**Kick-off: fixed-wing reconnaissance drone**

Our buyer assembles complete observation systems (launcher, ground station, vehicle) and sells them to border guards and fire services. They need an unmanned aeroplane that works from rough ground without a runway and sends live pictures for a full shift. They want 150 a year, all alike, with parts their crews can swap in the field.

**Flight**
- Take-off mass below 25 kg, the legal limit of the light class.
- 8 hours aloft at 90 km/h.
- Gusts and turns up to 4 g.
- Rain, and parking in full sun at 40 °C.

**Launch**
- The buyer's catapult is fixed. Its carriage pushes forward on four round lugs of 10 mm diameter, two on each side. The rows are 417 mm apart and measure 282 mm over the lug ends. Each lug needs 12 mm free for the fork.
- It accelerates the aircraft at up to 9 g and releases it at 25 m/s.

**Recovery**
- It lands by itself on open ground, touching down at no more than 9 m/s at full mass. The camera must be fit to fly again.
- It must also bring itself down if its main electrical supply fails.

**Picture**
- Steady day and thermal video. The view turns all round without an end stop, and tilts from the horizon to straight down.

**Transport**
- Span up to 4 m when assembled.
- Packed, no piece longer than 2.1 m or wider than 1.3 m.
- Two people make it ready in 15 minutes.

**Cost**
- At most 25,000 dollars to build, with engine and cameras, without ground equipment.

Layout, materials, processes and suppliers are open. Where a target can only be shown by test, say so, and give the estimate that the design rests on.

The designer's answer:

**Decisions**

**1. Loads first.** I set a ceiling of 23 kg.
- Launch: 23 × 9 × 9.81 = 2,030 N, or 508 N per lug.
- Flight at 4 g: 902 N of lift.
- Release at 25 m/s: with 0.72 m² of wing and an assumed lift coefficient of 1.3, it stalls at √(2 × 226 / (1.225 × 0.72 × 1.3)) = 20 m/s.

**2. Petrol, because of the 8 hours.** At an assumed glide ratio of 10 and propeller efficiency of 0.6, cruise takes 226 / 10 × 25 / 0.6 = 940 W.
- Batteries at 0.2 kWh/kg would weigh 38 kg, more than the whole aircraft may.
- With 0.2 kW for the generator, a two-stroke at 0.55 kg/kWh burns 5.0 kg. The tank holds 5.8 kg (7.8 litres).
- The 35 cm³ engine gives 2.5 kW at 8,000 rpm, which leaves power for the climb.

**3. It lands on its back.** The camera ball hangs 125 mm below the belly, so a belly landing would need a retracting mount or a very deep airbag. Instead the parachute leaves through the belly, the aircraft hangs inverted, and a 60-litre airbag opens above the wing.
- The tail is an inverted V, whose tips then point up. An upright fin would point at the ground.
- The propeller is in the nose. A pusher would turn where the parachute's lines stream aft.
- The 3.3 m canopy, at an assumed drag coefficient of 0.8, sinks at √(2 × 226 / (1.225 × 0.8 × 8.55)) = 7.3 m/s.

**4. Two bars take catapult and parachute.** Each 7075 bar crosses the hull and ends in two lugs. The inner end of each lug carries a thimble for one leg of the parachute's bridle. With the load in mid-lug, 25 mm from its support, the 11 mm bar sees 508 × 25 / 131 = 97 MPa, against a yield above 450 MPa. The parachute's opening shock is still to be worked out for bars, blocks and bridle: full drag at 25 m/s would be 2,600 N.

**5. A wing in three pieces.** A one-piece wing doesn't pack. The centre section is 1,160 mm wide and stays in the pod. The outer panels carry a 220 mm tongue that slides into the centre spar, one M5 lock screw and a plug that mates blind.
- Span is 3.5 m. The same area on 4 m raises the root moment by 14% in a shallower wing.
- The centre spar is a 20 × 33 × 2 mm box of 6061. At 4 g, 451 N acts 0.774 m out: 349 N m / 1,659 mm³ = 210 MPa, against a yield of at least 240 MPa. An aircraft's spar must also bear 1.5 times its highest load unbroken. The wing hangs on bolts 66 mm out, and each outer wing's 1.3 kg (estimate) pulls down with 51 N about 0.98 m outside them, so the spar really bears 451 × 0.708 − 51 × 0.98 = 269 N m, or 162 MPa. Times 1.5 that is 243 MPa; extruded 6061-T6 breaks at no less than 260 MPa.
- The outer spars are milled 7075 I-beams, because they taper and include the tongue.

**6. Formed skins on poured foam.** Carbon laminate would be lighter, but eight large skins per aircraft mean 1,200 lay-ups a year. The cost aim decides for vacuum-formed sheet, trimmed on a router.
- Pod and centre wing are PPSU, which petrol and exhaust oil don't craze. The outer wings are cheaper polycarbonate.
- The wing skins are 1 mm thick. Foam of 35 g/l backs most of their area.

**7. Fuel under the wing, shut off from the electrics.** A tank at either end of the pod would shift the trim as it empties. Here the balance point moves only from about 21% to 28% of the mean chord (estimate).
- At launch the fuel pushes with 5.83 × 88.3 = 515 N. A surge frame, two belly ribs and two rails under the wing take it.
- The bay is closed, with its leads potted, and drains through the keel. The pump sits ahead of a 3 mm aluminium firewall.

**8. One servo type in eleven places.** Each aileron and ruddervator is split in halves with a servo each, so one dead servo leaves half a surface.
- Worst surface, an aileron half at 40 m/s with an assumed moment coefficient of 0.3: 0.3 × 980 × 0.0154 × 0.042 = 0.19 N m. The servo is rated at 0.8 N m.
- A servo of the same type opens each latch. Their catch is an arc about the servo's axis, so only friction resists: 60 N × 0.3 × 18 mm = 0.3 N m.

**9. A direct-drive turret.** Gears would put backlash into the picture.
- Pan: 1.1 kg, taken at the full 63 mm radius, reaches 120°/s in 0.1 s with 0.09 N m. The motor is rated at 0.25 N m.
- Tilt: about 0.5 kg needs 0.04 N m of 0.1 N m.
- A slip ring makes pan endless. Four dampers of 8 N/mm put the turret at √(32,000 / 1.1) / 2π = 27 Hz, far below the engine's 133 Hz at full speed.

**10. Recovery with its own supply.** A release controller with its own cell cuts the engine, waits 1 s, opens both doors and starts the airbag's blower. The blower has its own battery: 0.45 Ah / 4 A = 6.75 minutes. A spring throws the parachute out with about 60 N.

**Making, at 150 a year**
- Hull, deck, wing skins: vacuum-formed, routed.
- Frames, webs and most wing ribs: laser-cut birch plywood. Firewall, the centre wing's end ribs, tank cover, camera bench and turret plate: laser-cut aluminium. Engine plate: laser-cut stainless steel.
- Hatches, turret well, airbag bay, control surfaces, tail, turret shells: sintered PA12. Their hinges, posts and ducts need no tools.
- Cowl: moulded PA6-GF30. I estimate less than half the sintered cost, tool included.
- Spars: sawn box, milled beams. Turret drive, lugs, hubs: turned.
- Bought: engine, generator, propeller, servos, motors, bearings, cameras, avionics, batteries, bladder, parachute, airbag.

**Assembly and service**
1. Bond the equipped nose bay, frames and wells into the hull, then fit the launch bars.
2. Lay in the bladder, bond in the centre wing, close with the deck, and bolt the wing.
3. Pack the airbag and parachute, and latch their doors.
4. Mount the engine on four rubber isolators, with two catch bolts in case the rubber tears. Fit cowl and propeller.
5. Plug in the turret and fix it with four screws.
6. Bond the tail to its boom tube while the tube is bolted into a master socket, the same one for every aircraft. Lined up on its own pod, a spare's cross holes could miss those of another. Then slide the tail on and bolt it.
7. Slide on the outer wings.

Leads run along both shoulders of the pod. The suction hose has no joint in the nose bay. The empty bladder comes out through a port behind the hatch.

**Check**
- Mass: met, 22.2 kg calculated with full tank and turret, 23 kg at most, limit 25 kg.
- 8 hours at 90 km/h: to be tested; estimated 5.0 kg of the 5.8 kg of fuel.
- 4 g: to be tested; the spar has a margin of 240 / 162 = 1.48 on yield, the bonded joints are unproven. At 1.5 times the load only 260 / 243 = 1.07 is left before the spar breaks, on an estimated wing mass, so one wing must be loaded that far.
- Rain and sun: to be tested. Gaskets and drains face the rain; skins may reach 80 °C (estimate), and polycarbonate softens near 145 °C, but foam and glue are unproven.
- Catapult fit: met, 10 mm lugs in rows 893 − 476 = 417 mm apart, 282 mm over the ends; 13.5 mm of each lug is free, 12 mm needed. Launch at 9 g: to be tested; the hull gives about 3 mm under the fuel (estimate).
- Release at 25 m/s: to be tested; estimated stall 20 m/s.
- Touchdown: to be tested; estimated 7.3 m/s. Camera unharmed: to be tested, once the airbag's stroke and braking force are worked out.
- Descent without main supply: to be tested; the blower's battery lasts for 405 s × 7.3 m/s = 2,960 m.
- View: met in its range of motion, endless pan, tilt from +10° to −90°. Steady video: to be tested.
- Swaps in the field: met for turret and propeller, held by four and five screws; open for the outer wings, whose lock screw has 0.25 mm of play, so root and end ribs need a master joint too; to be tested for the tail, which is bonded on one master socket so that a spare can fit any pod; missed for the centre wing. Question to the buyer: may pod and centre wing be stocked as one spare?
- Span: met, 3.5 m of 4 m. Packed size: met, 1.83 × 1.16 m for the largest piece, of 2.1 × 1.3 m.
- Ready in 15 minutes: to be tested; each outer wing takes one screw, but the time isn't estimated yet.
- Cost: not costed; a priced parts list must come first. Formed skins, the moulded cowl and the single servo type serve it.

**Still open**
- The centre wing can't be taken out, so serious damage there costs the pod. If the buyer refuses a joint spare, it must be made to unbolt.
- A propeller blade that stops upright may break on landing. It needs a device that stops it level.
- At the horizon, propeller and tail tips stand in the picture. Question to the buyer: which blind angles may stay?
- At 9 g the turret moves 1.1 × 88.3 / 32 = 3 mm, and rocks besides, but its dampers' ends are 1 mm and its plate 2 mm from the well's wall. The well must be widened.

design.py (build123d, millimetres) builds the pieces and their assembly, and ends with product, the parts list, where each made piece names the folder of its shop programs. Its other words: bodies: what moves as one, the first standing still; joins: how the copies of a body hold; joints: a tree, each at 0 in the pose drawn; stops: copies that meet at the end of a range; loops: pins that close a linkage; springs: their two ends; cables: drawn only; order: each copy with the way it comes from, and how far; show: about six seconds of the product at work; yearly: how many are made in a year; spec: the ratings, loads, sizes and flows of such a product; drives: what moves each axis; tools: tool points with their payload; balances: it walks, flies, swims or balances. Part 1 of 6:

FILE: design.py
"""Catapult-launched observation aeroplane: piston engine, shoulder wing, inverted V-tail, camera turret, parachute and airbag."""

import math
from bisect import bisect
from collections import namedtuple
from functools import cache

from build123d import *

# Aircraft sizes run from the spinner's tip: x along the left wing, y aft, z up from the thrust line.

THRUST_Z = 319.5  # thrust line above the tail tips
BOND = 0.1  # glue line
SEAM = 0.4  # gap round hatches and covers
PLY = 4  # frames and tray
RIB = 3  # ribs and webs
SLIP = 0.2  # play of a printed hole
RETAINER = 0.015  # film of retaining compound on a turned seat

# ---- Pod: y, half width at the shoulder, keel, crown, lean of the side, fullness below and above
POD = [
    (70, 36, -39, 42, 0, 2, 2),
    (78, 45, -45, 45, 0, 2, 2),
    (100, 70, -59, 49, 5, 2.3, 2),
    (140, 97, -76, 53, 11, 2.9, 2.1),
    (200, 110, -86, 59, 17, 3.6, 2.2),
    (270, 121, -89, 64, 26, 4.4, 2.3),
    (400, 133, -90, 76, 37, 5.5, 2.3),
    (520, 137, -88, 86, 42, 6, 2.3),
    (680, 138, -87, 94, 45, 6, 2.3),
    (890, 135, -86, 86, 44, 6, 2.3),
    (1050, 112, -88, 62, 28, 6, 2.3),
    (1250, 76, -94, 18, 13, 5, 2.3),
    (1460, 47, -102, -52, 4, 4, 2.4),
    (1540, 39, -103, -58, 3, 3, 2.4),
    (1600, 30, -103, -73, 2, 2.5, 2.2),
    (1660, 14, -101, -93, 1, 2, 2),
]
POD_WALL = 1.6
DECK_LEAN = 3  # draft of the deck's sides
NOSE_Y, FIREWALL_Y, POD_END = 78, 270, 1460
POD_BLANK = FIREWALL_Y - 24, POD_END + 24  # hull and deck before their ends are trimmed
FIREWALL = 3
TANK_FRAME_Y, BRIDGE_Y, WING_FRAME_Y, BAY_FRAME_Y, BOOM_FRAME_Y = 476, 596, 893, 1053, 1330  # front faces
TAPE_HALF, TAPE_THICK = 8, 0.6  # glass tape behind the seam
FRONT_TAPE, REAR_TAPE = (FIREWALL_Y + FIREWALL + 5, 636), (WING_FRAME_Y + PLY + 1, 1296)
LOOM_HOLE, TRUNK_HOLE, WING_LOOM_HOLE = 9, 17, 14  # every hole in the tank bay's walls is potted round its leads or hose
TANK_LOOM, BRIDGE_LOOM, WING_LOOM, BAY_LOOM, BOOM_LOOM = (112, 34), (112, 42), (110, 30), (92, 0), (48, -64)  # x, z of the loom in each frame
AIRBAG_LOOM, LATCH_LOOM, CAMERA_LOOM, LEAD_HOLE = (60, 66.5), (80, -30), (-55, -68), 6
TANK_TOP, HUMP_TOP, HUMP_HALF, GUTTER = 1, 62, 98, 21  # fuel bladder
BILGE_YS, BILGE_RIB, BILGE_WALL, LIMBER = (655, 765), ((13, 1.2), (9, 1.2), (6, 10), (3, 12)), 1.5, 5  # hat ribs under the bladder: half width and height of their section
RAIL_FROM, RAIL_FACE, RAIL_WALL = 650, (110, 0, 35), 1.4  # the rails under the wing: x, z and lean of their inner face
TANK_PORT, TANK_PORT_Z, TANK_COVER, TANK_COVER_HOLES, TANK_GASKET = (104, 36), 34, (132, 50, 2), (120, 36), 2  # the empty bladder passes here for service
FILLER_Y, FILLER_D, FILLER_THREAD, BLADDER_WALL = 538, 28, 14, 1
COLLAR_D, COLLAR_DEPTH, NECK_FLANGE, NECK_SCREW_R, NECK_SCREW_SINK = 56, 8, (52, 7), 21, 3.5  # the filler neck's seat in the deck
FUEL_OUTLET, HOSE_PORT, HOSE_D = (-68, -64), (-30, -64), 5  # x, z in firewall and tank frame; between them the suction hose has no joint
FLUTE_Y, FLUTE_W, FLUTE_TOP, COUPLING = 499, 18, 46, (10, 14, 34)  # the hose rises in the bladder's front to a coupling behind the port: thread, its end, length
BAR_D, LUG_D, BAR_LENGTH, BAR_SHOULDER, BAR_Z, BAR_SETBACK = 11, 10, 282, 119.5, -42, 9  # launch bars
THIMBLE_D, THIMBLE_W, THIMBLE_CORE, THIMBLE_GROOVE, THIMBLE_LIP = 18, 8, 13, 5, 0.5
BAR_FRAMES, LUG_X, LUG_PAD = (TANK_FRAME_Y, WING_FRAME_Y), 88, 50
BAR_YS = [frame - BAR_SETBACK for frame in BAR_FRAMES]
SURGE_Y = WING_FRAME_Y - 2 * BAR_SETBACK - BOND - PLY  # this frame takes the fuel's push at launch
DRAIN_YS, DRAIN_D, TANK_DRAIN_Y, TANK_DRAIN_D = (400, 1337), 3, 488, 5  # in the keel
TANK_VENT_ANGLES, TANK_VENT_D = (44, 46, 48, 50), 3.5  # a row of holes in the left chine airs the tank bay, through the front bilge rib
BOOM_D, BOOM_WALL, BOOM_Z, BOOM_FROM, BOOM_TO, BOOM_BOLT_Y = 30, 2, -78, 1340, 1535, 1400
BOOM_KEY, KEY_SLOT = (-29, -82, 6), 7.5  # x, z and diameter of the pin that clocks the tail, and its slot; the tail's socket lies opposite, and floats in rubber
SOCKET_LOOM, JUNCTION_LOOM = BOOM_LOOM, (24, -90)  # x, z of the tail's leads

# ---- Openings: side of the pod, front and rear y, half width there, y of the latch, swing, y of the buffer that it falls on
Opening = namedtuple("Opening", "side front rear half_front half_rear latch swing buffer")
HATCH = Opening(1, 300, 460, 68, 72, None, None, None)
LID = Opening(1, 612, 880, 88, 88, 654, 182, 1040)
DOOR = Opening(-1, 1072, 1316, 72, 47, 1090, 175, 1429)
CORNER_R, FLANGE, LEDGE, BAY_WALL, GASKET_ROOM, GASKET_THICK = 14, 10, 8.5, 2, 1.1, 1.5
HINGE_SETBACK, HINGE_LIFT, KNUCKLE_R, DOOR_PIN, BUFFER = 12.5, 2.7, 4.2, 4, (20, 15)
SPRING_HALF, KNUCKLE_W = 12.5, 8.5
SPRING_WIRE, SPRING_R, SPRING_TURNS, SPRING_PITCH, SPRING_LEG, SPRING_PRELOAD = 1.2, 3.4, 18.5, 1.25, 20, 20
LATCH_DEPTH, LATCH_SWING, HOOK_FOOT, HOOK_SCREW_YS = 33, 75, 29.4, (8, 16)
BAY_FLOOR = (42, 44)
SUMP_Y, SUMP_BORE, SUMP_HOSE, SUMP_SOCKET = 860, 4, 6, 10  # the airbag bay's drain begins under the lid's hinge; its hose is bonded so deep into it
SUMP_TURN, SUMP_OUTLET_ANGLE = (72, 918, 14), 48  # the hose turns down there, beside the turret's well, and ends flush in the left chine
CHUTE_WALL, CHUTE_THROAT, CHUTE_DRAFT = 1.5, -70, 1  # the parachute's well: wall, z where the walls begin, degrees that they open by toward the door
CHUTE_YS, CHUTE_COLLAR = (1099, 1298), 8  # behind the latch and ahead of the hinge
LATCH_HALF, LATCH_WALL, LATCH_SCREW, LATCH_GRIP, LATCH_DRAW = 56, 2, (44, -20), 3, 25  # the well's front wall; x, z of its screws; it is drawn so far aft to come out
SPINE_YS, SPINE_HALF, SPINE_TOP, SPINE_WALL = (1086, 1293), 13, -66, 1.8  # the door's box beam, which the pack bears on
EJECTOR_Y, EJECTOR_TOP, EJECTOR_D, EJECTOR_WIRE, EJECTOR_COILS = 1190, 20, 42, 2.5, 9  # the spring that throws the pack out with 60 N
EJECTOR_FITTED, EJECTOR_FREE, EJECTOR_PLATE, EJECTOR_SPIGOT = 41, 142, (50, 2), 6
BRIDLE_Y, BRIDLE_NOTCH = 1150, (11, 16)  # where the bridle enters the door
VENT_YS, VENT_ZS, VENT_GILL, VENT_WINDOW, VENT_TILT = (305, 460), (-58, -2), (318, 346), (386, 450), 20
SIDE_AERIAL = (530, 5, 36, 82)  # y, z of its root, droop, length
SCOOP_YS, SCOOP_ANGLES, SCOOP_HIGH, SCOOP_WALL = (276, 360), (11, 47), 7, 1.6  # the nose bay's air inlet on the left shoulder
SCOOP_HOLE_YS, SCOOP_HOLE_ANGLE, SCOOP_HOLE, SCOOP_FOOT = (292, 308, 324), 26, 12, 4  # the foot's width in degrees
TRAP_YS, TRAP_XS, TRAP_FLOOR, TRAP_WALL, TRAP_LEAN = (280, 358), (88, 104), (-10, -2), 1.4, 26  # the water trap under the scoop: z of its floor at both ends, lean of its outer wall
TRAP_BAFFLE, TRAP_FILTER, FILTER_AT, TRAP_FLANGE = (336, 22), (22, 24, 10), (101.5, 26), (4, 18)  # y, z of its edge; size; x, z; width and lowest z
TRAP_DRAIN, TRAP_HOSE, TRAP_OUTLET_ANGLE, FILTER_SQUEEZE = (96, 290), 4, 30, 1

# ---- Nose bay
TRAY_Z, TRAY_HALF, TAB_X, TAB_W = -56, 86, 36, 24
BOARD_SIZE, BOARD_AT, BOARD_HOLES, BOARD_LIFT, BOARD_THICK = (96, 72), (32, 346), (88, 64), 10, 1.6
BOARD_PLUGS = {  # the left pin of each plug, from the board's middle
    "right wing": (-36, 28), "left wing": (-23, 28), "turret": (-9, 28), "release": (3, 28), "main switch": (19, 28), "tail": (29, 28),
    "autopilot": (-36, -27), "radio": (-14.5, -27), "recovery battery": (-5, -27.6), "supply": (9, -27), "engine": (26, -26), "engine switch": (30, -3), "blower": (-2, -3),
}
BATTERY_SIZE, BATTERY_Y, STRAP_W, STRAP_T = (112, 66, 42), 424, 20, 1.5
BATTERY_STOP, STOP_TAB_X, STOP_TAB_W = (80, 14), 24, 16
RESERVE_SIZE, RESERVE_X, RESERVE_STRAP = (62, 24, 36), -73, 12  # the airbag blower's own battery
Module = namedtuple("Module", "length width height pitch fins plugs")
AUTOPILOT = Module(76, 42, 22, 40, 0, 4)
REGULATOR = Module(58, 52, 20, 40, 8, 4)
ENGINE_UNIT = Module(58, 52, 22, 40, 0, 4)
RADIO = Module(92, 42, 18, 70, 6, 4)
RADIO_JACKS, RADIO_JACK_Z, RADIO_JACK = ((1, -12), (1, 0), (1, 12), (-1, -12), (-1, 0)), 8, (8, 9)  # end and place of its SMA jacks; their size with the plugs on
RELEASE = Module(56, 24, 16, 24, 0, 4)
RECEIVER = Module(48, 40, 14, 30, 0, 1)
TURRET_DRIVER = Module(44, 20, 10, 30, 0, 2)
PROCESSOR = Module(34, 22, 12, 20, 0, 2)
MODULE_THREAD, MODULE_FLANGE, AUTOPILOT_ROWS, PLY_INSERT = 6.5, 2, 26, 4.1
PUMP_XZ, PUMP_BODY, PUMP_PITCH, PUMP_FLANGE, PUMP_PORTS = (-87, -26), (22, 52), 32, 2.5, (30, 45)  # ahead of the firewall; its inlet and outlet stand so far from it
FIREWALL_PORTS, GROMMET_HOLE = (-14, 0, 14, 28), 8  # z of the generator's cable, the engine's loom, the pump's lead and the throttle's lead
CLINCH = {3: (4.2, 6.3, 1.5), 5: (6.4, 8.7, 2), 6: (8.7, 11, 4)}  # hole, body and height of the firewall's clinch nuts
JACK_THREAD, JACK_HOLE = 16, 16.2  # M12 round panel sockets (IEC 61076-2-101) with an M16 x 1.5 body

# ---- Wing and tail: leading edge and chord at root and tip, span, thickness and camber over chord, skin
Panel = namedtuple("Panel", "le_root chord_root le_tip chord_tip span thickness camber wall")
CENTRE = Panel(-75, 250, -75, 250, 580, 0.14, 0.02, 1)
OUTER = Panel(-75, 250, -36, 120, 1169, 0.14, 0.02, 1)
FIN = Panel(0, 240, 257, 110, 345, 0.12, 0, 1.2)
SPAR_Y, WING_Z, INCIDENCE, DIHEDRAL, ROOT_GAP = 715, 17.5, 3.5, 2.8, 2
SADDLE_GAP, SADDLE_RUN_OUT = 0.3, 10
SKIN_END, PLUG = 1062, 12  # the tip cap begins there, and plugs so far into the skins
SPAR_BOX, SPAR_WALL, SPAR_Z = (20, 33), 2, 4.9
BEAM_W, BEAM_WEB, BEAM_FLANGE, POCKET_R, TONGUE = 15.5, 1.8, 2.5, 3, 220  # outer spar and its joiner
TONGUE_PLAY, TONGUE_LEAD = 0.2, 1.5  # above and below the joiner; chamfer all round its tip
LOCK_X, INCIDENCE_PIN, WING_PLUG = 470, (88, 8, 35), (42, 12)  # x of the lock screw; y, diameter, length; y, diameter
PIN_SLOT, PLUG_GROMMET, GROMMET_LIP = 11, 15, 1.2  # the pin only clocks the wing, and the socket floats in rubber
JOINT_PADS = ((-66, -56), (116, 132))  # y; they take the outer wing's fore-and-aft loads
CENTRE_RIB_XS, INNER_RIB_X, HINGE_RIB_X, RIB_SLOT = (18, 170, 320), 120, 257, (80, 44, 9)  # slot: y, length, height
DAM_X, BEAM_END, FOAM_DUCT = 540, 1046, 13  # the foam ends at a dam in the centre section, and at a rib on the outer spar's end; the leads' way
NOSE_PORTS, REAR_PORTS, BAY_PORTS = ((-36, 9), (-50, 3)), ((73, 9), (106, 3)), ((-58, 9), (-20, 3))  # y and diameter of each foam cell's fill port and vent
NOSE_TAPE, NOSE_TAPE_THICK = 5, 0.5  # glass tape inside the leading edge, so far along the chord
CABLE_Y, PITOT_LEAD_Y, CABLE_HOLE, LOOM_X, SERVO_DUCT_X = 42, -38, 9, 112, 460
BOLT_X, BOLT_YS, DOWEL_Y, BOSS_D, BLOCK_HALF, WASHER = 66, (-36, 92), 58, 16, 10, (6.4, 18, 1.6)  # the wing's bolts
CENTRE_FOAM, OUTER_FOAM = (BOLT_X + BLOCK_HALF + BOND, DAM_X - BOND), (PLUG + BOND, BEAM_END)
GUARD_INNER, GUARD_OUTER, GUARD_THICK, GUARD_DEPTH = (370, 450), (577, 669), 3.5, 18
PITOT_X, PITOT_Z, PITOT_D, PITOT_REACH, PITOT_NOTCH = 384, 6, 5, 105, (11, 14)
PITOT_SOCKET, PITOT_THREAD = (10, -14, 12), (8, 3)  # a round socket M8 (IEC 61076-2-104): diameter, from, to; its thread, and where that ends
AERIAL_XS, AERIAL_Y, AERIAL_BOSS = (432, 496, -436), 58, 12
SMA_D, SMA_PITCH, SMA_REACH, SMA_BODY, SMA_NUT = 6.35, 0.706, 9, 8, (8, 1.6)  # right-angle bulkhead jacks, SMA (IEC 61169-15), 1/4-36 UNS
SMA_FLOOR, SMA_LEAD = 2.5, (12, 15)  # the wall that it clamps; how far aside and how deep its cable leaves
TAIL_KNEE, TAIL_DROOP, TAIL_JOINT = (57, 1463, -97), 39, 14
STUB_SPAR, STUB_PIN, STUB_LOCK_X = (96, 10, -10, 80), (158, 5, 2, 32), 44  # y, diameter, from, to

# ---- Control surfaces, in halves each side of a servo bay
FLAP_CHORD, FLAP_WALL, HINGE_WIRE = 42, 1, 2.5
AILERON_BAY, AILERON_LENGTH, AILERON_R, AILERON_SWING = 662, 366, 6, 20
RUDDER_BAY, RUDDER_LENGTH, RUDDER_R, RUDDER_SWING = 168, 108, 5.4, 25
AILERON_GAP, HINGE_LUG, HINGE_SLOT, HINGE_BUSH = 2.5, 3, 6, (4, 5)  # play at the far end; the middle hinge; the bush at the horn
WIRE_BEND, WIRE_LEG, WIRE_CHAMFER, WIRE_SCREW = 5, 14, 0.6, (-10, 2.6)  # the aileron's wire is bent over in the wing tip, under a screw's head
SERVO_THICK, SERVO_FRONT, SERVO_BACK, SERVO_HIGH, SERVO_TOP = 13, 8, 27, 30, 32  # from the shaft
SERVO_LUGS, LUG_THICK, SERVO_CABLE_X = (-11, 30), 2, 27
ARM, ARM_FROM, ARM_TO, ROD_SPAN, LINK_W, SHOULDER = 20, 33, 37, 55, 5, (4, 5.2)
BAY_HALF, COVER_HALF, COVER_YS, COVER_SCREW, COVER_GRIP = 54, 50, (-70, -14), (45.5, -42), 2
SKIN_LIP, WEB_AT, CENTRE_WEB_Y, SERVO_LEAD = -3, -7.5, 125, -18  # the skin's edge, the rear web and the servo leads, from the hinge

# ---- Engine and propeller
HUB_Y, PROP_R, PROP_PITCH, PROP_ANGLE, PROP_HUB = 80, 203, 305, 15, (42, 20)
BLADE = [(14, 22, 13), (45, 28, 9), (80, 38, 6), (125, 36, 4), (165, 27, 2.8), (191, 17, 1.8), (PROP_R, 8, 1)]  # radius, chord, thickness
PILOT_D, PROP_CIRCLE, BELL, BACKPLATE, HUB_PLATE = 10, 29, 5, 4, 4  # the propeller's hub: pilot 10, four M5 on a circle of 29
SPINNER_R, SPINNER_WALL, SPINNER_POST = 40, 2, 18
SKIRT_GROOVE, SKIRT_DEPTH = (22, 38.2), 2.5  # the backplate's lip holds the spinner's skirt in
CYLINDER_Y, CYLINDER_DROOP, CYLINDER_TOP, ENGINE_BACK, ENGINE_SQUARE = 145, 28, 92, 190, 60  # a single cylinder
SILENCER_Y, SILENCER_R, INJECTOR = 218, 106, (59, 197, 1)
STANDOFF, ENGINE_PLATE, ISOLATOR = 56, 4, (20, 20, 6, 18)  # isolator: diameter, height, thread, stud
ISOLATORS = [(78, 24), (-78, 24), (44, -66), (-44, -66)]
CATCHES, CATCH_SLEEVE, CATCH_HOLE, CATCH_WASHER = [(10, 40), (0, -66)], (8, 27), 12, (5.3, 15, 1)  # two bolts limit the engine's travel, and keep it if the rubber tears
THROTTLE_AT, THROTTLE_SWING, INTAKE_X, INTAKE_TOP = (31, 174, 29), 80, 48, 46
BRACKET_SCREWS, BRACKET_RIB = [(37, 25), (59, 25), (52, 6)], 4  # the last screw holds the rib's foot
COWL_WALL, RING_FROM, RING_SCREW_Y, DRAFT = 2, 254, 261, 1
CHIN_XS, CHIN_Y, CHIN_DEPTH, CHIN_BOW = (-106, 62), 201, 22, 22  # the crescent under the chin: its ends, its front edge, its width, how far its ends sweep back
NOSE_SLIT = (-25, 5), 105, 9  # from and to in x, y, width
GILLS = [(55, (195, 222), 4.5), (78, (177, 207), 7)]  # in the right cheek, seen from ahead: radius, from and to in degrees, width
PROBE = (-71, 150)  # x, y of the air temperature probe

# ---- Turret, from the centre of its ball
TURRET_AT, YOKE_R, BALL_R, BALL_HALF, TURRET_WALL = (0, 975, -150), 63, 62.5, 40, 2
CHEEK_X, CHEEK_BOSS, CAP_R, CAP_SCREW, ARCH_Z, YOKE_TOP = 41, 48, 33, (55.5, 25), 50, 74
REAR_ARCH_Z = 55  # the face goes on under it
FACE_Y, FRONT_Y, FACE_SCREW, BENCH_X = 32, 52, (26, 38.5), -22.5
BENCH_YS, BENCH_ZS, BENCH_THICK, BENCH_ROOT = (-28, 47), (-20, 25), 2.5, 39.5  # the cameras' plate, bonded into the face from that y on
WEIGHT_D, WEIGHT_L, WEIGHT_Y, WEIGHT_Z = 27, 12, -52, 6  # balances the ball
DAY_LENS, THERMAL_LENS = (-5.5, -12, 32), (-11.5, 19, 18)  # x, z, window
WELL_R, DAMPER_R, DAMPER, DAMPER_WAIST = 76, 67.5, (15, 15, 4, 10), 8  # 8 N/mm each: the turret rings at 27 Hz, well under the engine's idle
WELL_WALL, WELL_FLANGE = 2, 2.5
TURRET_JACK_X, TURRET_JACK_Z, JACK_WALL = -62, 158, 3
HOUSING_FOOT, HOUSING_TOP, COVER_TOP, PLATE_THICK = 81, 113, 116, 2  # pan drive
FLANGE_R, LABYRINTH = 27, 0.6  # the housing's skirt runs so close round the spindle's flange, ahead of the sealed bearing
PAN_STACK, TILT_STACK, STACK = 95, 19, 8  # where the motors' laminations begin, and their length
PAN_SCREW_R, SPINDLE_SCREW_R, MOTOR_HUB_R, IDLER_HUB_R, AXLE_SCREW_R = 28.5, 19, 25, 19, 13.5
HUB_SEAT, HUB_FACE, BRIDGE_X, BRIDGE_TOP = 35.5, 38, 38, 132
STOP_R, STOP_ANGLE, TILT_RANGE = 27, -45, (-90, 10)
NOSE_CAMERA, CAMERA_LEAD_Y = (32, 866, 896, -113), 884  # width, front, rear, bottom


# ================================================================ Shapes and places


def brick(xs, ys, zs):
    """A block between those x, y and z."""
    low = [min(v) for v in (xs, ys, zs)]
    return Solid.make_box(*(abs(v[1] - v[0]) for v in (xs, ys, zs)), Plane(low))


def rod(start, end, d):
    way = Vector(end) - Vector(start)
    return Solid.make_cylinder(d / 2, way.length, Plane(start, z_dir=way))


def peg(place, d, z0, z1):
    """A cylinder on the z axis of a place."""
    return place * rod((0, 0, z0), (0, 0, z1), d)


def prism(points, way):
    return Solid.extrude(Face(Wire.make_polygon(points)), way)


def both(size):
    return -size, size


def cut(*tools):
    for tool in tools:
        add(tool, mode=Mode.SUBTRACT)


def keep(room):
    add(room, mode=Mode.INTERSECT)


def facing(origin, z_dir, x_dir=None):
    return (Plane(origin, x_dir=x_dir, z_dir=z_dir) if x_dir else Plane(origin, z_dir=z_dir)).location


def spot(place, x=0, y=0, z=0):
    return (place * Pos(x, y, z)).position


def way(place, x=0, y=0, z=0):
    return spot(place, x, y, z) - place.position


def polar(r, degrees):
    return r * math.cos(math.radians(degrees)), r * math.sin(math.radians(degrees))


def circle_of(r, count, start=0):
    return [polar(r, start + 360 * k / count) for k in range(count)]


def across(place):
    """The same place on the right of the aircraft, for a mirrored or symmetric piece."""
    p, x, z = place.position, way(place, x=1), way(place, z=1)
    return facing((-p.X, p.Y, p.Z), (-z.X, z.Y, z.Z), (x.X, -x.Y, -x.Z))


def pair(*places):
    return [*places, *map(across, places)]


def flipped(place, thick=0):
    """The same place on the right, for a flat piece that is turned over."""
    return across(place * Pos(0, 0, thick)) * Rot(0, 180, 0)


def mirrored(left):
    with BuildPart() as right:
        add(left.mirror(Plane.YZ))
    return right.part


def bevelled(corners):
    """Points (r, z) of a turned section; a third number chamfers that corner."""
    points = []
    for k, (r, z, *bevel) in enumerate(corners):
        for other in (corners[k - 1], corners[(k + 1) % len(corners)]) if bevel else ():
            share = bevel[0] / math.dist((r, z), other[:2])
            points.append((r + (other[0] - r) * share, z + (other[1] - z) * share))
        points += [] if bevel else [(r, z)]
    return points


def turned(corners):
    with BuildPart() as piece:
        with BuildSketch(Plane.XZ):
            Polygon(*bevelled(corners), align=None)
        revolve(axis=Axis.Z)
    return piece.part


def ring(bore, outside, z0, z1, bevel=0):
    edge = (bevel,) if bevel else ()
    return turned([(bore / 2, z0, *edge), (outside / 2, z0, *edge), (outside / 2, z1, *edge), (bore / 2, z1, *edge)])


def smooth(points):
    return Edge.make_spline([Vector(p) for p in points], parameters=list(range(len(points))))


def closed(*curves):
    """A wire through smooth runs of points, with straight lines between them."""
    edges = []
    for curve, following in zip(curves, curves[1:] + curves[:1]):
        edges += [smooth(curve)] if len(curve) > 1 else []
        if math.dist(curve[-1], following[0]) > 1e-6:
            edges.append(Edge.make_line(curve[-1], following[0]))
    return Wire(edges)


# ---------------------------------------------------------------- The pod's skin

WING = Pos(0, SPAR_Y, WING_Z) * Rot(-INCIDENCE, 0, 0)
PARTING = [(0, 0), (NOSE_Y + 40, 0), (FIREWALL_Y, 5), *((p.Y, p.Z) for p in (spot(WING, y=-100), spot(WING, y=200))), (POD_END, -78), (1700, -101)]


def parting(y, blend=20):
    """Height of the seam between hull and deck; along the wing it lies in the chord plane."""
    slopes = [(b[1] - a[1]) / (b[0] - a[0]) for a, b in zip(PARTING, PARTING[1:])]
    ramp = lambda run: max(run, 0) if abs(run) > blend else (run + blend) ** 2 / (4 * blend)
    return sum((after - before) * ramp(y - knee[0]) for before, after, knee in zip(slopes, slopes[1:], PARTING[1:]))


@cache
def pod_row(y):
    """The pod's sizes at y, on curves that pass through the rows and never overshoot them."""
    k = min(max(bisect([row[0] for row in POD], y) - 1, 0), len(POD) - 2)
    rate = lambda i, c: (POD[i + 1][c] - POD[i][c]) / (POD[i + 1][0] - POD[i][0])

    def slope(i, c):
        p, q = rate(max(i - 1, 0), c), rate(min(i, len(POD) - 2), c)
        return 2 * p * q / (p + q) if p * q > 0 else 0

    h = POD[k + 1][0] - POD[k][0]
    t = (y - POD[k][0]) / h
    return [(1 + 2 * t) * (1 - t) ** 2 * POD[k][c] + t * (1 - t) ** 2 * h * slope(k, c) + t * t * (3 - 2 * t) * POD[k + 1][c] + t * t * (t - 1) * h * slope(k + 1, c) for c in range(1, 7)]


def pod_point(y, side, angle, inset=0, thick=0):
    """x and z on the left of the deck (side 1) or hull (-1), inset under the skin; angle is 0 at the seam and 90 on the centre line. thick: of a square-cut plate that must fit there."""

    def skin(y, angle):
        half, keel, crown, lean, below, above = pod_row(y)
        top, lean, power = (crown, DECK_LEAN, above) if side > 0 else (keel, lean, below)
        u, r = polar(1, angle)
        swell = (abs(u) ** power + abs(r) ** power) ** (-1 / power)
        return complex((half - lean * r * swell) * u * swell, parting(y) + (top - parting(y)) * r * swell)

    here, along = skin(y, angle), skin(y, angle + 0.01) - skin(y, max(angle - 0.01, 0))
    outward = along / abs(along) * -1j * side
    taper = ((skin(y + 2, angle) - skin(y - 2, angle)) / 4 / outward).real
    point = here - outward * (inset * math.hypot(1, taper) + abs(taper) * thick / 2)
    if angle == 0:
        point += along * (here.imag - point.imag) / along.imag
    return point.real, point.imag


def pod_curve(y, side, inset=0, thick=0, gap=0, steps=16):
    """Points across the deck or hull, from the left seam to the right one."""
    rim = min(pod_point(y, s, 0, inset, thick)[0] for s in both(1)), parting(y) + side * gap
    left = [rim, *(pod_point(y, side, 90 * k / steps, inset, thick) for k in range(1, steps + 1))]
    return [(x, y, z) for x, z in left] + [(-x, y, z) for x, z in left[-2::-1]]


def pod_where(y, side, inset=0, x=None, z=None):
    """The point of the skin that has that x, or that z."""
    low, high = 0, 90
    for _ in range(30):
        at = pod_point(y, side, (low + high) / 2, inset)
        low, high = ((low + high) / 2, high) if (at[0] > abs(x) if z is None else side * at[1] < side * z) else (low, (low + high) / 2)
    return Vector(math.copysign(at[0], x or 1), y, at[1])


def pod_place(y, side, angle, hand=1):
    """A place on the skin whose z points straight out of it; hand is 1 on the left and -1 on the right."""
    at = lambda y, angle: Vector(hand * pod_point(y, side, angle)[0], y, pod_point(y, side, angle)[1])
    outward = (at(y + 1, angle) - at(y - 1, angle)).cross(at(y, angle + 0.5) - at(y, angle - 0.5))
    return facing(at(y, angle), outward * side * hand)


def stations(y0, y1):
    count = max(4, math.ceil((y1 - y0) / (10 if y0 < NOSE_Y + 20 else 24)))
    return [y0 + (y1 - y0) * k / count for k in range(count + 1)]


@cache
def pod_body(y0, y1, inset=0):
    return Solid.make_loft([closed(pod_curve(y, 1, inset), pod_curve(y, -1, inset)[::-1]) for y in stations(y0, y1)])


@cache
def pod_shell(side, y0, y1, outer, inner):
    """A layer of the deck or hull between two depths under the skin."""
    return Solid.make_loft([closed(pod_curve(y, side, outer, gap=BOND / 2), pod_curve(y, side, inner, gap=BOND / 2)[::-1]) for y in stations(y0, y1)])


# ---------------------------------------------------------------- Aerofoils


def planform(panel, x):
    """Leading edge and chord at x."""
    share = x / panel.span
    return panel.le_root + (panel.le_tip - panel.le_root) * share, panel.chord_root + (panel.chord_tip - panel.chord_root) * share


def foil_point(panel, x, s, inset=0):
    """y and z of a four-digit aerofoil; s runs from -1 at the trailing edge below, round the nose, to 1 above."""
    nose, chord = planform(panel, x)

    def skin(s):
        t = s * s
        half = 5 * panel.thickness * chord * (0.2969 * abs(s) - 0.126 * t - 0.3516 * t**2 + 0.2843 * t**3 - 0.1036 * t**4) + panel.wall * t
        return complex(nose + chord * t, 6.75 * panel.camber * chord * t * (1 - t) ** 2 + math.copysign(half, s))

    along = skin(s + 1e-6) - skin(s - 1e-6)
    point = skin(s) - inset * 1j * along / abs(along)
    return point.real, point.imag


def foil_z(panel, x, y, side, inset=0):
    low, high = 0, 1
    for _ in range(30):
        at = foil_point(panel, x, side * (low + high) / 2, inset)
        low, high = ((low + high) / 2, high) if at[0] < y else (low, (low + high) / 2)
    return at[1]


def foil_mid(panel, x, y):
    return sum(foil_z(panel, x, y, side) for side in both(1)) / 2


def foil_curve(panel, x, inset=0, steps=20):
    end = 0.95 if inset > 0 else 1
    return [(x, *foil_point(panel, x, end * k / steps, inset)) for k in range(-steps, steps + 1)]


@cache
def foil_body(panel, x0, x1, inset=0):
    return Solid.make_loft([closed(foil_curve(panel, x, inset)) for x in (x0, x1)], ruled=True)


def skin_lining(panel, x, side, steps=20):
    """The inside of one skin, from the chord plane at the nose to the land at the trailing edge."""
    return [(x, *foil_point(panel, x, side * k / steps, panel.wall)) for k in range(steps)] + [(x, sum(planform(panel, x)) - 1, 0)]


def foil_skin(panel, x0, x1, side, steps=20):
    section = lambda x: closed([(x, *foil_point(panel, x, side * k / steps)) for k in range(steps + 1)], [(x, sum(planform(panel, x)), 0)], skin_lining(panel, x, side)[::-1])
    return Solid.make_loft([section(x0), section(x1)], ruled=True)


def hinge_of(panel, x):
    """The hinge line of a control surface at x: X along it, Y to the trailing edge."""
    edge = lambda x: Vector(x, sum(planform(panel, x)), 0)
    sweep = (edge(1) - edge(0)).length
    axis = lambda x: Vector(x, y := edge(x).Y - FLAP_CHORD * sweep, foil_mid(panel, x, y))
    along = (axis(x + 100) - axis(x - 100)).normalized()
    return facing(axis(x), along.cross(edge(x) - axis(x)), along)


def in_plan(hinge):
    """A hinge's place, laid flat on the chord plane."""
    along = way(hinge, x=1)
    return facing((hinge.position.X, hinge.position.Y, 0), (0, 0, 1), (along.X, along.Y, 0))


def skin_depth(panel, place, x, y, side, inset=0):
    """z of the skin over the point x, y of a place that lies nearly in the chord plane."""
    z = 0
    for _ in range(3):
        at = spot(place, x, y, z)
        z += foil_z(panel, at.X, at.Y, side, inset) - at.Z
    return z


# ---------------------------------------------------------------- Where the main groups stand

OUTER_WING = WING * Pos(CENTRE.span + ROOT_GAP, 0, 0) * Rot(0, -DIHEDRAL, 0)
CENTRE_IN_OUTER = OUTER_WING.inverse() * WING
TAIL = Pos(TAIL_KNEE) * Rot(0, TAIL_DROOP, 0)
AILERON_HINGE, RUDDER_HINGE = hinge_of(OUTER, AILERON_BAY), hinge_of(FIN, RUDDER_BAY)
TURRET = Pos(TURRET_AT)
SHAFT = Rot(0, PROP_ANGLE, 0) * facing((0, HUB_Y, 0), (0, -1, 0), (0, 0, 1))
THROTTLE = facing(THROTTLE_AT, (0, 0, -1), (1, 0, 0))
ALONG_X = facing((0, 0, 0), (1, 0, 0), (0, 1, 0))
FORE, AFT, UP, DOWN, LEFT, RIGHT = (0, -1, 0), (0, 1, 0), (0, 0, 1), (0, 0, -1), (1, 0, 0), (-1, 0, 0)


def along_pod(point):
    """A place at that x and z whose z is the aircraft's y."""
    return facing((point[0], 0, point[1]), AFT)


def upright(rear):
    """A plate across the aircraft with its rear face at that y: its x and y are the aircraft's x and z."""
    return facing((0, rear, 0), FORE, LEFT)


# ================================================================ Fastenings

PILOT = {2.2: 1.7, 2.9: 2.3}
CLEAR = {2.2: 2.5, 2.9: 3.2, 3: 3.4, 4: 4.5, 5: 5.5, 6: 6.6}
PITCH = {3: 0.5, 4: 0.7, 5: 0.8, 6: 1}


@cache
def make_cap_screw(d, length):
    head = {3: 5.5, 4: 7, 5: 8.5, 6: 10}[d]
    with BuildPart() as screw:
        add(turned([(0, -length), (d / 2, -length, 0.12 * d), (d / 2, 0), (head / 2, 0), (head / 2, d, 0.1 * d), (0, d)]))
        with BuildSketch(Plane.XY.offset(d)):
            RegularPolygon({3: 2.5, 4: 3, 5: 4, 6: 5}[d] / 2, 6, major_radius=False)
        extrude(amount=-0.55 * d, mode=Mode.SUBTRACT)
    return screw.part


@cache
def make_button_screw(d, length):
    head, high, key = {3: (5.7, 1.65, 2), 4: (7.6, 2.2, 2.5), 5: (9.5, 2.75, 3), 6: (10.5, 3.3, 4)}[d]
    with BuildPart() as screw:
        with BuildSketch(Plane.XZ):
            with BuildLine():
                Polyline((0.2 * head, high), (0, high), (0, -length), (0.38 * d, -length), (d / 2, 0.12 * d - length), (d / 2, 0), (head / 2, 0), (head / 2, 0.15 * high))
                RadiusArc((head / 2, 0.15 * high), (0.2 * head, high), -0.6 * head)
            make_face()
        revolve(axis=Axis.Z)
        with BuildSketch(Plane.XY.offset(high)):
            RegularPolygon(key / 2, 6, major_radius=False)
        extrude(amount=-0.6 * high, mode=Mode.SUBTRACT)
    return screw.part


@cache
def make_tapping_screw(d, length):
    head, high = 1.9 * d, 0.83 * d
    with BuildPart() as screw:
        add(turned([(0, -length), (0.1 * d, -length), (d / 2, 0.8 * d - length), (d / 2, 0), (head / 2, 0), (head / 2, high, 0.33 * d), (0, high)]))
        with BuildSketch(Plane.XY.offset(high)):
            Rectangle(d, 0.22 * d)
            Rectangle(0.22 * d, d)
        extrude(amount=-high / 2, mode=Mode.SUBTRACT)
    return screw.part


@cache
def make_lock_nut(d):
    flats, high, top = {4: (7, 3.2, 5), 6: (10, 5.2, 7)}[d]
    with BuildPart() as nut:
        with BuildSketch():
            RegularPolygon(flats / 2, 6, major_radius=False)
        extrude(amount=high)
        add(turned([(0, high), (0.47 * flats, high), (0.47 * flats, top, 0.6), (0, top)]))
        Hole(d / 2)
    return nut.part


@cache
def make_clinch_nut(d):
    hole, body, high = CLINCH[d]
    return turned([(d / 2, -0.9), (hole / 2, -0.9), (hole / 2, 0), (body / 2, 0), (body / 2, high), (d / 2, high)])


@cache
def make_insert(d, length):
    return ring(d, d + 1, -length, 0)


@cache
def make_pin(d, length):
    return turned([(0, 0), (d / 2, 0, d / 10), (d / 2, length, d / 10), (0, length)])


@cache
def make_bearing_ring(bore, outside, width, outer):
    race = bore / 2 + 0.16 * (outside - bore) + 0.2
    return turned([(race, 0), (outside / 2, 0, 0.3), (outside / 2, width, 0.3), (race, width)]) if outer else ring(bore, 2 * race - 0.4, 0, width)


@cache
def make_buffer(d, high, thread, stud, waist):
    """Rubber mount: a stud below, a tapped hole above."""
    with BuildPart() as buffer:
        add(turned([(0, -stud), (thread / 2, -stud, 0.5), (thread / 2, 0), (d / 2, 0), (d / 2, 2), (waist / 2, high / 2 - 2), (waist / 2, high / 2 + 2), (d / 2, high - 2), (d / 2, high), (0, high)]))
        with Locations((0, 0, high)):
            Hole(thread / 2, thread + 1)
    return buffer.part


@cache
def make_grommet(bore, hole, sheet, lip=1.5):
    rim = hole / 2 + 1.5
    return turned([(bore / 2, -lip), (rim, -lip, 0.5), (rim, 0), (hole / 2, 0), (hole / 2, sheet), (rim, sheet), (rim, sheet + lip, 0.5), (bore / 2, sheet + lip)])


@cache
def make_round_socket():
    r = JACK_THREAD / 2
    return turned([(0, -14), (r, -14, 0.6), (r, 0), (10, 0), (10, 4, 0.5), (6, 4, 0.4), (6, -6), (0, -6)])


@cache
def make_round_plug(length):
    """Screws into a round socket; a short one is its cap."""
    return turned([(0, -5), (6, -5, 0.5), (6, 4), (7.5, 4), (7.5, 4 + length, 1), (0, 4 + length)])


@cache
def make_socket_nut():
    with BuildPart() as nut:
        with BuildSketch():
            RegularPolygon(19 / 2, 6, major_radius=False)
            Circle(JACK_THREAD / 2, mode=Mode.SUBTRACT)
        extrude(amount=3)
    return nut.part


def screw_seat(place, d, grip, boss):
    """In the piece under a screw's head: a boss, a spot face and the clearance hole."""
    add(peg(place, boss, -grip, 0))
    cut(peg(place, 1.9 * d + 0.8, 0, 25), peg(place, CLEAR[d], -grip - 5, 1))


def screw_post(place, hole, grip, depth, boss):
    """In the piece that a screw goes into: a post with a flat top and a blind hole."""
    add(peg(place, boss, -grip - depth - 1.2, -grip))
    cut(peg(place, boss + 2 * SEAM, -grip, 4), peg(place, hole, -grip - depth, 0))


# ================================================================ Pod

INSIDE = POD_WALL + BOND
TRAY_TOP = TRAY_Z + PLY
TRAY_YS = FIREWALL_Y + FIREWALL, TANK_FRAME_Y
FILLER = Pos(pod_where(FILLER_Y, 1, x=0))
BOOM_BOLT = facing((0, BOOM_BOLT_Y, BOOM_Z - 19), DOWN)
SIDE_AERIAL_ROOT = facing(pod_where(SIDE_AERIAL[0], -1, z=SIDE_AERIAL[1]), way(Rot(0, SIDE_AERIAL[2], 0), x=1), AFT)
PANEL = facing(pod_where(sum(VENT_WINDOW) / 2, -1, z=sum(VENT_ZS) / 2), way(Rot(0, VENT_TILT, 0), x=1), AFT) * Pos(0, 0, -9)
MAIN_SWITCH, ENGINE_SWITCH = (PANEL * Pos(x, 0, 0) * Rot(0, 0, 90) for x in (-22, -4))
GROUND_JACK, PANEL_WALL = PANEL * Pos(19, 0, 0), 1.5
SCOOP_HOLES = [pod_place(y, 1, SCOOP_HOLE_ANGLE) for y in SCOOP_HOLE_YS]
TANK_DRAIN = Pos(0, TANK_DRAIN_Y, pod_row(TANK_DRAIN_Y)[1])
TRAP_OUTLET = pod_place(TRAP_DRAIN[1], -1, TRAP_OUTLET_ANGLE)
SUMP_SPOUT = facing((0, WING_FRAME_Y, BAY_FLOOR[1]), AFT)
SUMP_OUTLET = pod_place(SUMP_TURN[1], -1, SUMP_OUTLET_ANGLE)
TANK_VENTS = [pod_place(BILGE_YS[0], -1, angle) for angle in TANK_VENT_ANGLES]
NECK_SCREWS = [FILLER * Pos(x, y, -NECK_SCREW_SINK) for x, y in circle_of(NECK_SCREW_R, 4, 45)]
AUTOPILOT_AT, RELEASE_AT = Pos(-40, 342, TRAY_TOP) * Rot(0, 0, 90), Pos(73, BATTERY_Y, TRAY_TOP) * Rot(0, 0, 90)
PUMP_AT = facing((PUMP_XZ[0], FIREWALL_Y, PUMP_XZ[1]), FORE, LEFT)
RESERVE_AT = Pos(RESERVE_X, BATTERY_Y, TRAY_TOP) * Rot(0, 0, -90)
PUMP_INLET = facing((0, 0, PUMP_PORTS[0]), (FUEL_OUTLET[0] - PUMP_XZ[0], FUEL_OUTLET[1] - PUMP_XZ[1], 0))
PUMP_OUTLET = facing((0, 0, PUMP_PORTS[1]), (1, 0, 0))
REGULATOR_AT, ENGINE_UNIT_AT = (facing((x, TRAY_YS[0], 4), AFT, UP) for x in (37, -37))
TANK_COVER_AT = Pos(0, 0, TANK_PORT_Z) * upright(TANK_FRAME_Y - TANK_GASKET)
RADIO_AT = TANK_COVER_AT * Pos(0, 0, TANK_COVER[2])
BOARD = Pos(*BOARD_AT, TRAY_TOP + BOARD_LIFT)
BOARD_CORNERS = [(i * BOARD_HOLES[0] / 2, j * BOARD_HOLES[1] / 2) for i in both(1) for j in both(1)]
BOARD_SPACERS = [BOARD * Pos(x, y, -BOARD_LIFT) for x, y in BOARD_CORNERS]


def under(place, pitch, grip):
    """The two screws that hold a bought unit from behind its plate."""
    return [place * Pos(x, 0, -grip) * Rot(180, 0, 0) for x in both(pitch / 2)]


AUTOPILOT_HOLES = tuple((x, y) for x in both(AUTOPILOT.pitch / 2) for y in both(AUTOPILOT_ROWS / 2))
RELEASE_HOLES = tuple((x, 0) for x in both(RELEASE.pitch / 2))
TRAY_SCREWS = [unit * Pos(x, y, MODULE_FLANGE) for unit, holes in ((AUTOPILOT_AT, AUTOPILOT_HOLES), (RELEASE_AT, RELEASE_HOLES)) for x, y in holes]
PUMP_SCREWS = [PUMP_AT * Pos(0, y, PUMP_FLANGE) for y in both(PUMP_PITCH / 2)]
TANK_COVER_SCREWS = [RADIO_AT * Pos(x, y, 0) for x in both(TANK_COVER_HOLES[0] / 2) for y in both(TANK_COVER_HOLES[1] / 2)]
FIREWALL_SCREWS = under(REGULATOR_AT, REGULATOR.pitch, FIREWALL) + under(ENGINE_UNIT_AT, ENGINE_UNIT.pitch, FIREWALL)
RADIO_SCREWS = under(RADIO_AT, RADIO.pitch, TANK_COVER[2])
BATTERY_STOP_YS = [BATTERY_Y + side * (BATTERY_SIZE[1] / 2 + SLIP + PLY / 2) for side in both(1)]
LATCH_SCREWS = [facing((x, BAY_FRAME_Y + PLY + LATCH_GRIP, LATCH_SCREW[1]), AFT) for x in both(LATCH_SCREW[0])]
TAIL_JACK = facing((-BOOM_KEY[0], POD_END - GROMMET_LIP - SLIP, BOOM_KEY[1]), AFT)
BOOM_PIN = facing((BOOM_KEY[0], POD_END, BOOM_KEY[1]), AFT)
FIREWALL_GROMMETS = [(0, z) for z in FIREWALL_PORTS] + [FUEL_OUTLET]


def half_width(opening, y):
    return opening.half_front + (opening.half_rear - opening.half_front) * (y - opening.front) / (opening.rear - opening.front)


def outline(opening, grow=0, wider=0):
    """An opening seen from above, grown all round."""
    half = lambda y: half_width(opening, y) + grow + wider
    front, rear = opening.front - grow, opening.rear + grow
    with BuildSketch() as sketch:
        Polygon((-half(front), front), (half(front), front), (half(rear), rear), (-half(rear), rear), align=None)
        fillet(sketch.vertices(), CORNER_R + grow)
    return sketch.face()


def shaft_of(opening, grow=0, zs=(-150, 150)):
    return Solid.extrude(Pos(0, 0, min(zs)) * outline(opening, grow), (0, 0, abs(zs[1] - zs[0])))


def patch(opening, outer, inner, grow):
    return pod_shell(opening.side, opening.front - 16, opening.rear + 16, outer, inner) & shaft_of(opening, grow)


def vent_outline(grow=0, ys=VENT_YS, zs=VENT_ZS, radius=8):
    """A window in the pod's side, seen from the left."""
    with BuildSketch() as sketch:
        with Locations((sum(ys) / 2, sum(zs) / 2)):
            RectangleRounded(ys[1] - ys[0] + 2 * grow, zs[1] - zs[0] + 2 * grow, radius + grow)
    return sketch.face()


def from_left(face):
    return Solid.extrude(Plane.YZ.offset(60) * face, (100, 0, 0))


def wing_saddle():
    """The wing's room in the pod's sides; it runs out behind the trailing edge."""
    section = closed(foil_curve(CENTRE, -200, -SADDLE_GAP), [(-200, sum(planform(CENTRE, 0)) + SADDLE_RUN_OUT, 0)])
    return WING * Solid.extrude(Face(section), (400, 0, 0))


def pod_half(side):
    return pod_shell(side, *POD_BLANK, 0, POD_WALL) & brick(both(200), (FIREWALL_Y, POD_END), both(200))


def make_hull():
    with BuildPart() as hull:
        add(pod_half(-1))
        cut(wing_saddle(), shaft_of(DOOR), peg(TURRET, 2 * WELL_R, 0, 120), from_left(vent_outline(-6, radius=12)))
        cut(*(rod((-150, y, BAR_Z), (150, y, BAR_Z), BAR_D + 0.5) for y in BAR_YS))
        cut(*(peg(Pos(0, y, 0), DRAIN_D, -105, -80) for y in DRAIN_YS), peg(TANK_DRAIN, TANK_DRAIN_D, -3, 5), peg(TRAP_OUTLET, TRAP_HOSE + SLIP, -5, 3))
        cut(*(peg(vent, TANK_VENT_D, -4, 2) for vent in TANK_VENTS), peg(SUMP_OUTLET, SUMP_HOSE + SLIP, -5, 3))
        cut(peg(BOOM_BOLT, 11, -5, 10), peg(Pos(0, CAMERA_LEAD_Y, 0), 4, -95, -80), *(peg(root, 6 + BOND, -5, 5) for root in pair(SIDE_AERIAL_ROOT)))
    return hull.part

def make_deck():
    with BuildPart() as deck:
        add(pod_half(1))
        cut(wing_saddle(), shaft_of(HATCH), shaft_of(LID), peg(FILLER, COLLAR_D + SLIP, -20, 8), *(peg(hole, SCOOP_HOLE, -5, 5) for hole in SCOOP_HOLES))
    return deck.part


def frame_outline(front, thick, inset=INSIDE):
    flat = lambda side: [(x, z, 0) for x, _, z in pod_curve(front + thick / 2, side, inset, thick)]
    return Face(closed(flat(1), flat(-1)[::-1]))


def taped_outline(front):
    """A frame's outline, stepped in over the seam tapes by no more than their thickness."""
    with BuildSketch() as steps:
        with Locations((0, parting(front + PLY / 2))):
            Rectangle(400, 2 * (TAPE_HALF + 3 * BOND))
        add(frame_outline(front, PLY, INSIDE + TAPE_THICK + BOND), mode=Mode.SUBTRACT)
    return frame_outline(front, PLY) - steps.sketch


def tape_notches(front):
    y = front + PLY / 2
    return [(side * pod_row(y)[0], parting(y)) for side in both(1)]


def either_side(point):
    return [(x, point[1]) for x in both(point[0])]


def xz(places):
    return [(place.position.X, place.position.Z) for place in places]


def make_firewall():
    """Closed but for its grommets; all the petrol under pressure stays ahead of it."""
    with BuildPart() as firewall:
        with BuildSketch():
            add(frame_outline(FIREWALL_Y, FIREWALL))
            for places, d in ((ISOLATORS, CLINCH[6][0]), (CATCHES, CLINCH[5][0]), (xz(PUMP_SCREWS), CLINCH[3][0]), (xz(FIREWALL_SCREWS), CLEAR[3]), (FIREWALL_GROMMETS, GROMMET_HOLE)):
                with Locations(*places):
                    Circle(d / 2, mode=Mode.SUBTRACT)
            with Locations(*[(x, TRAY_Z + PLY / 2) for x in both(TAB_X)]):
                Rectangle(TAB_W + SLIP, PLY + SLIP, mode=Mode.SUBTRACT)
        extrude(amount=FIREWALL)
    return firewall.part


def make_tank_frame():
    """The tank bay's front wall, bonded all round."""
    with BuildPart() as frame:
        with BuildSketch():
            add(taped_outline(TANK_FRAME_Y))
            with Locations((0, TANK_PORT_Z)):
                SlotOverall(*TANK_PORT, mode=Mode.SUBTRACT)
            for places, d in ((either_side(TANK_LOOM), TRUNK_HOLE), (either_side(AIRBAG_LOOM), LOOM_HOLE), ([HOSE_PORT], LEAD_HOLE), (xz(TANK_COVER_SCREWS), PLY_INSERT)):
                with Locations(*places):
                    Circle(d / 2, mode=Mode.SUBTRACT)
            with Locations(*[(x, TRAY_Z + PLY / 2) for x in both(TAB_X)]):
                Rectangle(TAB_W + SLIP, PLY + SLIP, mode=Mode.SUBTRACT)
        extrude(amount=PLY)
    return frame.part


def tank_cover_outline():
    with BuildSketch() as sketch:
        RectangleRounded(*TANK_COVER[:2], 6)
        with GridLocations(*TANK_COVER_HOLES, 2, 2):
            Circle(CLEAR[3] / 2, mode=Mode.SUBTRACT)
    return sketch.sketch


def make_tank_cover():
    """Shuts the tank's bay off from the electrics, and carries the radio."""
    with BuildPart() as cover:
        with BuildSketch():
            add(tank_cover_outline())
            with GridLocations(RADIO.pitch, 1, 2, 1):
                Circle(CLEAR[3] / 2, mode=Mode.SUBTRACT)
        extrude(amount=TANK_COVER[2])
    return cover.part


def make_tank_gasket():
    with BuildPart() as gasket:
        with BuildSketch():
            add(tank_cover_outline())
            SlotOverall(*TANK_PORT, mode=Mode.SUBTRACT)
        extrude(amount=TANK_GASKET)
    return gasket.part


def make_bridge_frame():
    """Stands over the bladder, ahead of the wing."""
    with BuildPart() as frame:
        with BuildSketch():
            add(taped_outline(BRIDGE_Y))
            with Locations((0, TANK_TOP + 1)):
                Rectangle(400, 200, align=(Align.CENTER, Align.MAX), mode=Mode.SUBTRACT)
            with Locations((-52, 26), (52, 26)):
                SlotOverall(76, 22, mode=Mode.SUBTRACT)
            with Locations(*either_side(BRIDGE_LOOM)):
                Circle(TRUNK_HOLE / 2, mode=Mode.SUBTRACT)
            with Locations(*either_side(AIRBAG_LOOM)):
                Circle(LOOM_HOLE / 2, mode=Mode.SUBTRACT)
        extrude(amount=PLY)
    return frame.part


def make_surge_frame():
    """Bonded to the hull, the rear lug blocks and the wing, it takes the fuel's 500 N at a launch of 9 g."""
    under_wing = SURGE_Y - SPAR_Y
    with BuildPart() as frame:
        with BuildSketch():
            add(frame_outline(SURGE_Y, PLY))
            with Locations((0, spot(WING, 0, under_wing, foil_z(CENTRE, 0, under_wing, -1)).Z - BOND)):
                Rectangle(400, 200, align=(Align.CENTER, Align.MIN), mode=Mode.SUBTRACT)
            with Locations((0, pod_row(SURGE_Y)[1] + INSIDE)):
                Circle(LIMBER, mode=Mode.SUBTRACT)
        extrude(amount=PLY)
    return frame.part


def make_wing_frame():
    """The tank bay's rear wall, bonded all round."""
    with BuildPart() as frame:
        with BuildSketch():
            add(frame_outline(WING_FRAME_Y, PLY))
            for places, d in ((either_side(WING_LOOM), TRUNK_HOLE), ([CAMERA_LOOM], LEAD_HOLE), (xz([SUMP_SPOUT]), SUMP_HOSE + SLIP)):
                with Locations(*places):
                    Circle(d / 2, mode=Mode.SUBTRACT)
        extrude(amount=PLY)
    return frame.part


def make_bay_frame():
    """Parts the turret's bay from the parachute's."""
    with BuildPart() as frame:
        with BuildSketch():
            add(frame_outline(BAY_FRAME_Y, PLY))
            with Locations(*tape_notches(BAY_FRAME_Y)):
                Rectangle(16, 2 * TAPE_HALF + 4, mode=Mode.SUBTRACT)
            for places, d in (((BAY_LOOM, LATCH_LOOM), LOOM_HOLE), (xz(LATCH_SCREWS), PLY_INSERT)):
                with Locations(*places):
                    Circle(d / 2, mode=Mode.SUBTRACT)
        extrude(amount=PLY)
    return frame.part


def make_boom_frame():
    with BuildPart() as frame:
        with BuildSketch():
            add(frame_outline(BOOM_FRAME_Y, PLY))
            with Locations(BOOM_LOOM):
                Circle(LOOM_HOLE / 2, mode=Mode.SUBTRACT)
            with Locations((0, -58)):
                SlotOverall(50, 36, mode=Mode.SUBTRACT)
        extrude(amount=PLY)
    return frame.part


@cache
def make_seam_tape(ys):
    """Laps the seam between hull and deck on the left."""
    line = [(y, parting(y)) for y in stations(*ys)]
    band = Solid.extrude(Face(closed([(40, y, z + TAPE_HALF) for y, z in line], [(40, y, z - TAPE_HALF) for y, z in line[::-1]])), (120, 0, 0))
    with BuildPart() as tape:
        add(band)
        cut(pod_body(ys[0] - 30, ys[1] + 30, INSIDE + TAPE_THICK))
        keep(pod_body(ys[0] - 28, ys[1] + 28, INSIDE))
    return tape.part


def bilge_body(y, rows, outer):
    """A rib round the hull's inside; rows: half widths and heights of its section; outer: the depth of its back under the skin."""
    section = lambda dy, high: closed(pod_curve(y + dy, -1, outer), pod_curve(y + dy, -1, INSIDE + high)[::-1])
    return Solid.make_loft([section(side * half, high) for side in both(1) for half, high in rows[::-side]], ruled=True)


def rail_room(grow=0):
    """What lies outside the inner face of the left rail."""
    x, z, lean = RAIL_FACE
    return Pos(x, 0, z) * Rot(0, -lean, 0) * brick((-grow, 80), (RAIL_FROM - 14, SURGE_Y + 9), (-60, 40))


@cache
def make_bilge_rib(y):
    """Stiffens the belly against the fuel's surge; its blunt crest spares the bladder."""
    hollow = [(BILGE_RIB[1][0] - BILGE_WALL, -0.4), *((half - BILGE_WALL * (high < BILGE_RIB[-1][1]), high - BILGE_WALL) for half, high in BILGE_RIB[2:])]
    with BuildPart() as rib:
        add(bilge_body(y, BILGE_RIB, INSIDE))
        cut(bilge_body(y, hollow, INSIDE - 1), rail_room(BOND), rail_room(BOND).mirror(Plane.YZ))
        cut(peg(along_pod((0, pod_row(y)[1] + INSIDE)), LIMBER, y - 20, y + 20))
    return rib.part


@cache
def make_saddle_rail():
    """A hollow wedge that ties the hull's top edge to the wing's lower skin."""
    ys = RAIL_FROM, SURGE_Y - BOND
    under_wing = lambda inset: WING * (brick((90, 160), (-90, 170), (-60, 0)) - foil_body(CENTRE, 80, 170, -inset))
    wedge = lambda inset: rail_room(-inset) & pod_body(ys[0] - 12, ys[1] + 8, INSIDE + inset) & under_wing(BOND + inset)
    with BuildPart() as rail:
        add(wedge(0) & brick(both(200), ys, both(100)))
        cut(wedge(RAIL_WALL))
    return rail.part


def make_tray():
    with BuildPart() as tray:
        with BuildSketch():
            with Locations((0, sum(TRAY_YS) / 2)):
                RectangleRounded(2 * TRAY_HALF, TRAY_YS[1] - TRAY_YS[0], 6)
            with Locations(*[(x, (FIREWALL_Y + TANK_FRAME_Y + PLY) / 2) for x in both(TAB_X)]):
                Rectangle(TAB_W, TANK_FRAME_Y + PLY - FIREWALL_Y - 1)
            with Locations(*[(x, BATTERY_Y) for x in both(BATTERY_SIZE[0] / 2 + STRAP_T / 2)]):
                Rectangle(4, STRAP_W + 2, mode=Mode.SUBTRACT)
            with Locations(*[(RESERVE_X, BATTERY_Y + y) for y in both(RESERVE_SIZE[0] / 2 + STRAP_T / 2)]):
                Rectangle(RESERVE_STRAP + 2, 4, mode=Mode.SUBTRACT)
            for places, d in ((TRAY_SCREWS, PLY_INSERT), (BOARD_SPACERS, CLEAR[3])):
                with Locations(*[(place.position.X, place.position.Y) for place in places]):
                    Circle(d / 2, mode=Mode.SUBTRACT)
            with Locations(*[(x, y) for x in both(STOP_TAB_X) for y in BATTERY_STOP_YS]):
                Rectangle(STOP_TAB_W + SLIP, PLY + SLIP, mode=Mode.SUBTRACT)
            with Locations(BOARD_AT):
                RectangleRounded(60, 40, 10, mode=Mode.SUBTRACT)
        extrude(amount=PLY)
    return tray.part


@cache
def make_battery_stop():
    """Takes the battery's inertia at launch and landing."""
    with BuildPart() as stop:
        with BuildSketch():
            Rectangle(*BATTERY_STOP, align=(Align.CENTER, Align.MIN))
            with GridLocations(2 * STOP_TAB_X, 1, 2, 1):
                Rectangle(STOP_TAB_W, 2 * PLY - 1)
        extrude(amount=PLY)
    return stop.part


@cache
def make_board_spacer():
    with BuildPart() as spacer:
        with BuildSketch():
            RegularPolygon(5.5 / 2, 6, major_radius=False)
            Circle(1.5, mode=Mode.SUBTRACT)
        extrude(amount=BOARD_LIFT)
    return spacer.part


def make_power_board():
    with BuildPart() as board:
        with BuildSketch():
            Rectangle(*BOARD_SIZE)
            with Locations(*BOARD_CORNERS):
                Circle(1.6, mode=Mode.SUBTRACT)
        extrude(amount=BOARD_THICK)
    return board.part


LUG = [(0, BAR_LENGTH / 2), (LUG_D / 2, BAR_LENGTH / 2, 1), (LUG_D / 2, BAR_SHOULDER), (BAR_D / 2, BAR_SHOULDER)]
LAUNCH_BAR = [(r, -z, *bevel) for r, z, *bevel in LUG] + LUG[::-1]
THIMBLE_SECTION = [(LUG_D / 2 + 0.05, 0, 0.3), (THIMBLE_D / 2, 0, 0.3), (THIMBLE_D / 2, THIMBLE_W, 0.3), (LUG_D / 2 + 0.05, THIMBLE_W, 0.3)]


@cache
def make_launch_bar():
    """Its ends are the lugs that the catapult's carriage pushes, outside the thimbles."""
    return turned(LAUNCH_BAR)


@cache
def make_thimble():
    """A leg of the bridle is sewn round its groove; its outer face keeps the carriage's fork off the webbing and the skin."""
    with BuildPart() as thimble:
        add(turned(THIMBLE_SECTION))
        flank = [(THIMBLE_CORE / 2, 0), (THIMBLE_D / 2 - THIMBLE_LIP, 0), (THIMBLE_D / 2 + THIMBLE_LIP, 2 * THIMBLE_LIP)]
        cut(turned([(r, THIMBLE_W / 2 + side * (THIMBLE_GROOVE / 2 + flare)) for side in both(1) for r, flare in flank[::-side]]))
    return thimble.part
